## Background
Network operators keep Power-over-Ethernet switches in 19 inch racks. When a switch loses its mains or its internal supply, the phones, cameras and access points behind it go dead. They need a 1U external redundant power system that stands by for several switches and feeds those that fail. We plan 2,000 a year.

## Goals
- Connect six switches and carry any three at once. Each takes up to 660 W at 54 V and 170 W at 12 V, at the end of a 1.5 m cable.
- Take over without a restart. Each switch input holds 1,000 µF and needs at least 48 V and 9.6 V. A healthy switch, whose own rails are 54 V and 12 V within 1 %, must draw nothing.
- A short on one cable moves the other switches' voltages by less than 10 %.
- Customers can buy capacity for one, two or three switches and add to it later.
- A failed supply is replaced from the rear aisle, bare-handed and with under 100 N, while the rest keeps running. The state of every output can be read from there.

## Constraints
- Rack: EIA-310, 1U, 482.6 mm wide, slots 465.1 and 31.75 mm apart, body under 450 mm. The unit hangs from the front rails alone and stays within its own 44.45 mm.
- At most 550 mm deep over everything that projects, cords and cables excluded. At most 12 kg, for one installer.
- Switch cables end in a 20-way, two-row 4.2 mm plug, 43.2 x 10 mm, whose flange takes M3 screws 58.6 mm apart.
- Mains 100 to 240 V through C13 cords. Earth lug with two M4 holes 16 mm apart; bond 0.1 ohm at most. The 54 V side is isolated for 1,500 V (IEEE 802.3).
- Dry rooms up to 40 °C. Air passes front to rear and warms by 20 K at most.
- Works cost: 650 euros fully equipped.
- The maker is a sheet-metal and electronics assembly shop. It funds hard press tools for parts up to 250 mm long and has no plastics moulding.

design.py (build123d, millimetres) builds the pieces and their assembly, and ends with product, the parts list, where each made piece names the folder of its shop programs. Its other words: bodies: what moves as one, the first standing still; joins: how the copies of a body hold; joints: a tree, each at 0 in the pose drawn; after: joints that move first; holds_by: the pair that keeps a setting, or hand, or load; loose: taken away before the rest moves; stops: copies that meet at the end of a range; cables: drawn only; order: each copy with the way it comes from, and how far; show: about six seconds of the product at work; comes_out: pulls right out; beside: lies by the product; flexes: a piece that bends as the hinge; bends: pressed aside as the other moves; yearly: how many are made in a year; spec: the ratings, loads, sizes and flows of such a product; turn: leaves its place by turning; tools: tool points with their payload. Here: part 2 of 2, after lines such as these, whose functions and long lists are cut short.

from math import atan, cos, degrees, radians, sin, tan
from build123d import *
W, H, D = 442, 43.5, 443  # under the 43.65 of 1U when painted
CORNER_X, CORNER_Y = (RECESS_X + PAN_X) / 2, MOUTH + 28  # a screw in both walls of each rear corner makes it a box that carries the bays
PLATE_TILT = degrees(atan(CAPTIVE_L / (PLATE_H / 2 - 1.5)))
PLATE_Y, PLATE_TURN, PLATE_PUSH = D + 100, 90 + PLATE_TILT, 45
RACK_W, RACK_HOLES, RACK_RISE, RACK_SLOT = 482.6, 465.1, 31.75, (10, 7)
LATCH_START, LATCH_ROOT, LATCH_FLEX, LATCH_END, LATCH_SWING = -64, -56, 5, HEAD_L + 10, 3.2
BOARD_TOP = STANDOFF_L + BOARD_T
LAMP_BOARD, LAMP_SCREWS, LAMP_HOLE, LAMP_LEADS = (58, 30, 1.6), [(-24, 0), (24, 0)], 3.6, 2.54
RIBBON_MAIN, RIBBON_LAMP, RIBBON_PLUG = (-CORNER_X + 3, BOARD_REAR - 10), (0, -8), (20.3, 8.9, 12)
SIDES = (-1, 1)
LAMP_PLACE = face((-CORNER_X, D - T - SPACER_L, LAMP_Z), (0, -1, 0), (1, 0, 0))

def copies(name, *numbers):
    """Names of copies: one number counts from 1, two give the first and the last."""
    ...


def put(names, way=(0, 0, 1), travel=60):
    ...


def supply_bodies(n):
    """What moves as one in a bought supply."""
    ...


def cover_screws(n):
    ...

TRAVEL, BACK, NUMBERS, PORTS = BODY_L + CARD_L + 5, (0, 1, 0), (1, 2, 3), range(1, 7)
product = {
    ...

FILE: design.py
    "cables": [{"d": 4, "finish": "grey plastic", "through": [
        ["chassis", (*RIBBON_MAIN, BOARD_TOP + RIBBON_PLUG[2]), (0, 0, 1)], ["chassis", (RIBBON_MAIN[0], RIBBON_MAIN[1] + 25, 28), BACK],
        ["chassis", (-CORNER_X, D / 2 + 60, 8), BACK], ["chassis", (LAMP_PLACE * Pos(*RIBBON_LAMP, LAMP_BOARD[2] + RIBBON_PLUG[2])).position, BACK]]}],

    "order": [
        {"put": ["Pan-1"]},
        put(copies("Standoff", 13), (0, 0, -1)), put(copies("Earth stud", 2), (0, -1, 0), 20),
        put(copies("Ear nut", 8), (1, 0, 0), 10), put(copies("Ear nut", 9, 16), (-1, 0, 0), 10),
        put(copies("Bay guide", 4)), put(copies("Rivet", 12), (0, 0, -1)),
        {"put": copies("Upper clip", 6), "path": [(0, 0, -3), (0, -20, 0)]},
        {"put": copies("Lower clip", 6), "path": [(0, 0, 3), (0, -20, 0)]},
        {"put": ["Insulator-1"], "path": [(0, 0, 6), (0, 12, 0), (0, 0, 60)]},
        {"group": "main board", "steps": [{"put": ["Board-1"]}, put(copies("Port header", 6) + copies("Supply socket", 3) + copies("Socket contact", 3) + ["Ribbon header-1"])]},
        {"put": ["@main board"], "path": [(0, 0, 1), (0, 12, 0), (0, 0, 60)]},
        put(copies("Board screw", 13)),
        {"group": "lamps", "steps": [{"put": ["Lamp board-1"]}, put(copies("LED", 8) + copies("Spacer", 2), BACK), put(["Ribbon header-2"], (0, -1, 0))]},
        {"put": ["@lamps"], "path": [(0, -10, 0), (0, 0, 60)]},
        put(copies("Board screw", 14, 15), BACK, 20),
        {"group": "lid", "steps": [{"put": ["Cover-1"]}, put(copies("Finger strip", 3), (0, 0, -1))]},
        put(["@lid"]), put(copies("Cover screw", 9)), put(copies("Cover screw", 10, 13), (-1, 0, 0)), put(copies("Cover screw", 14, 17), (1, 0, 0)),
        put(copies("Cover screw", 18, 19), BACK), put(["Cover screw-20"], (1, 0, 0)), put(["Cover screw-21"], (-1, 0, 0)),
        *[step for n, s in zip((1, 2), SIDES) for step in (
            {"group": f"ear {n}", "steps": [{"put": [f"Ear-{n}"]}, put([f"Ear post-{n}"], BACK)]},
            put([f"@ear {n}"], (s, 0, 0)), put(copies("Ear screw", 4 * n - 3, 4 * n), (s, 0, 0)))],
        put(copies("Earth nut", 2), BACK, 15),
        *[put(sum(supply_bodies(n).values(), []), BACK, TRAVEL) for n in NUMBERS],
        *[step for n in (1, 2) for step in (
            {"group": f"blank {n}", "steps": [{"put": [f"Bay blank-{n}"]}, put([f"Captive screw-{12 + n}"])]}, put([f"@blank {n}"]))],
        *[step for n in PORTS for step in (
            {"group": f"plate {n}", "steps": [{"put": [f"Port cover-{n}"]}, put(cover_screws(n), Vector(0, 0, 1).rotate(Axis.X, -PLATE_TILT))]}, put([f"@plate {n}"]))],
    ],
    "show": [{"move": {"fit.turn": PLATE_TURN}, "seconds": 1.2}, {"move": {"fit.slide": PLATE_PUSH}, "seconds": 0.5},
             {"light": True, "seconds": 0.6}, {"move": {"bail 2": 60, "latch 2": LATCH_SWING}, "seconds": 0.6},
             {"move": {"slide 2": 200}, "seconds": 1.4}, {"move": {"slide 2": 0}, "seconds": 1.4}, {"move": {"latch 2": 0, "bail 2": 0}, "seconds": 0.6}],
    "beside": copies("Port cover", 6) + copies("Captive screw", 14) + copies("Bay blank", 2),
    "spec": {"size": [RACK_W, None, H], "grams": 10000, "volts": 230, "watts": 2790,  # mains in, and DC out of three supplies
             "mates": [["Ear-1", "rack 19 1U"], ["Inlet-1", "C14"]],
             "swap": {"pull": BACK, "grip": "Handle-2", "release": "latch 2", "tools": False},
             "air": {"in": (0, -1, 0), "watts": 270, "rise": 20}},
}
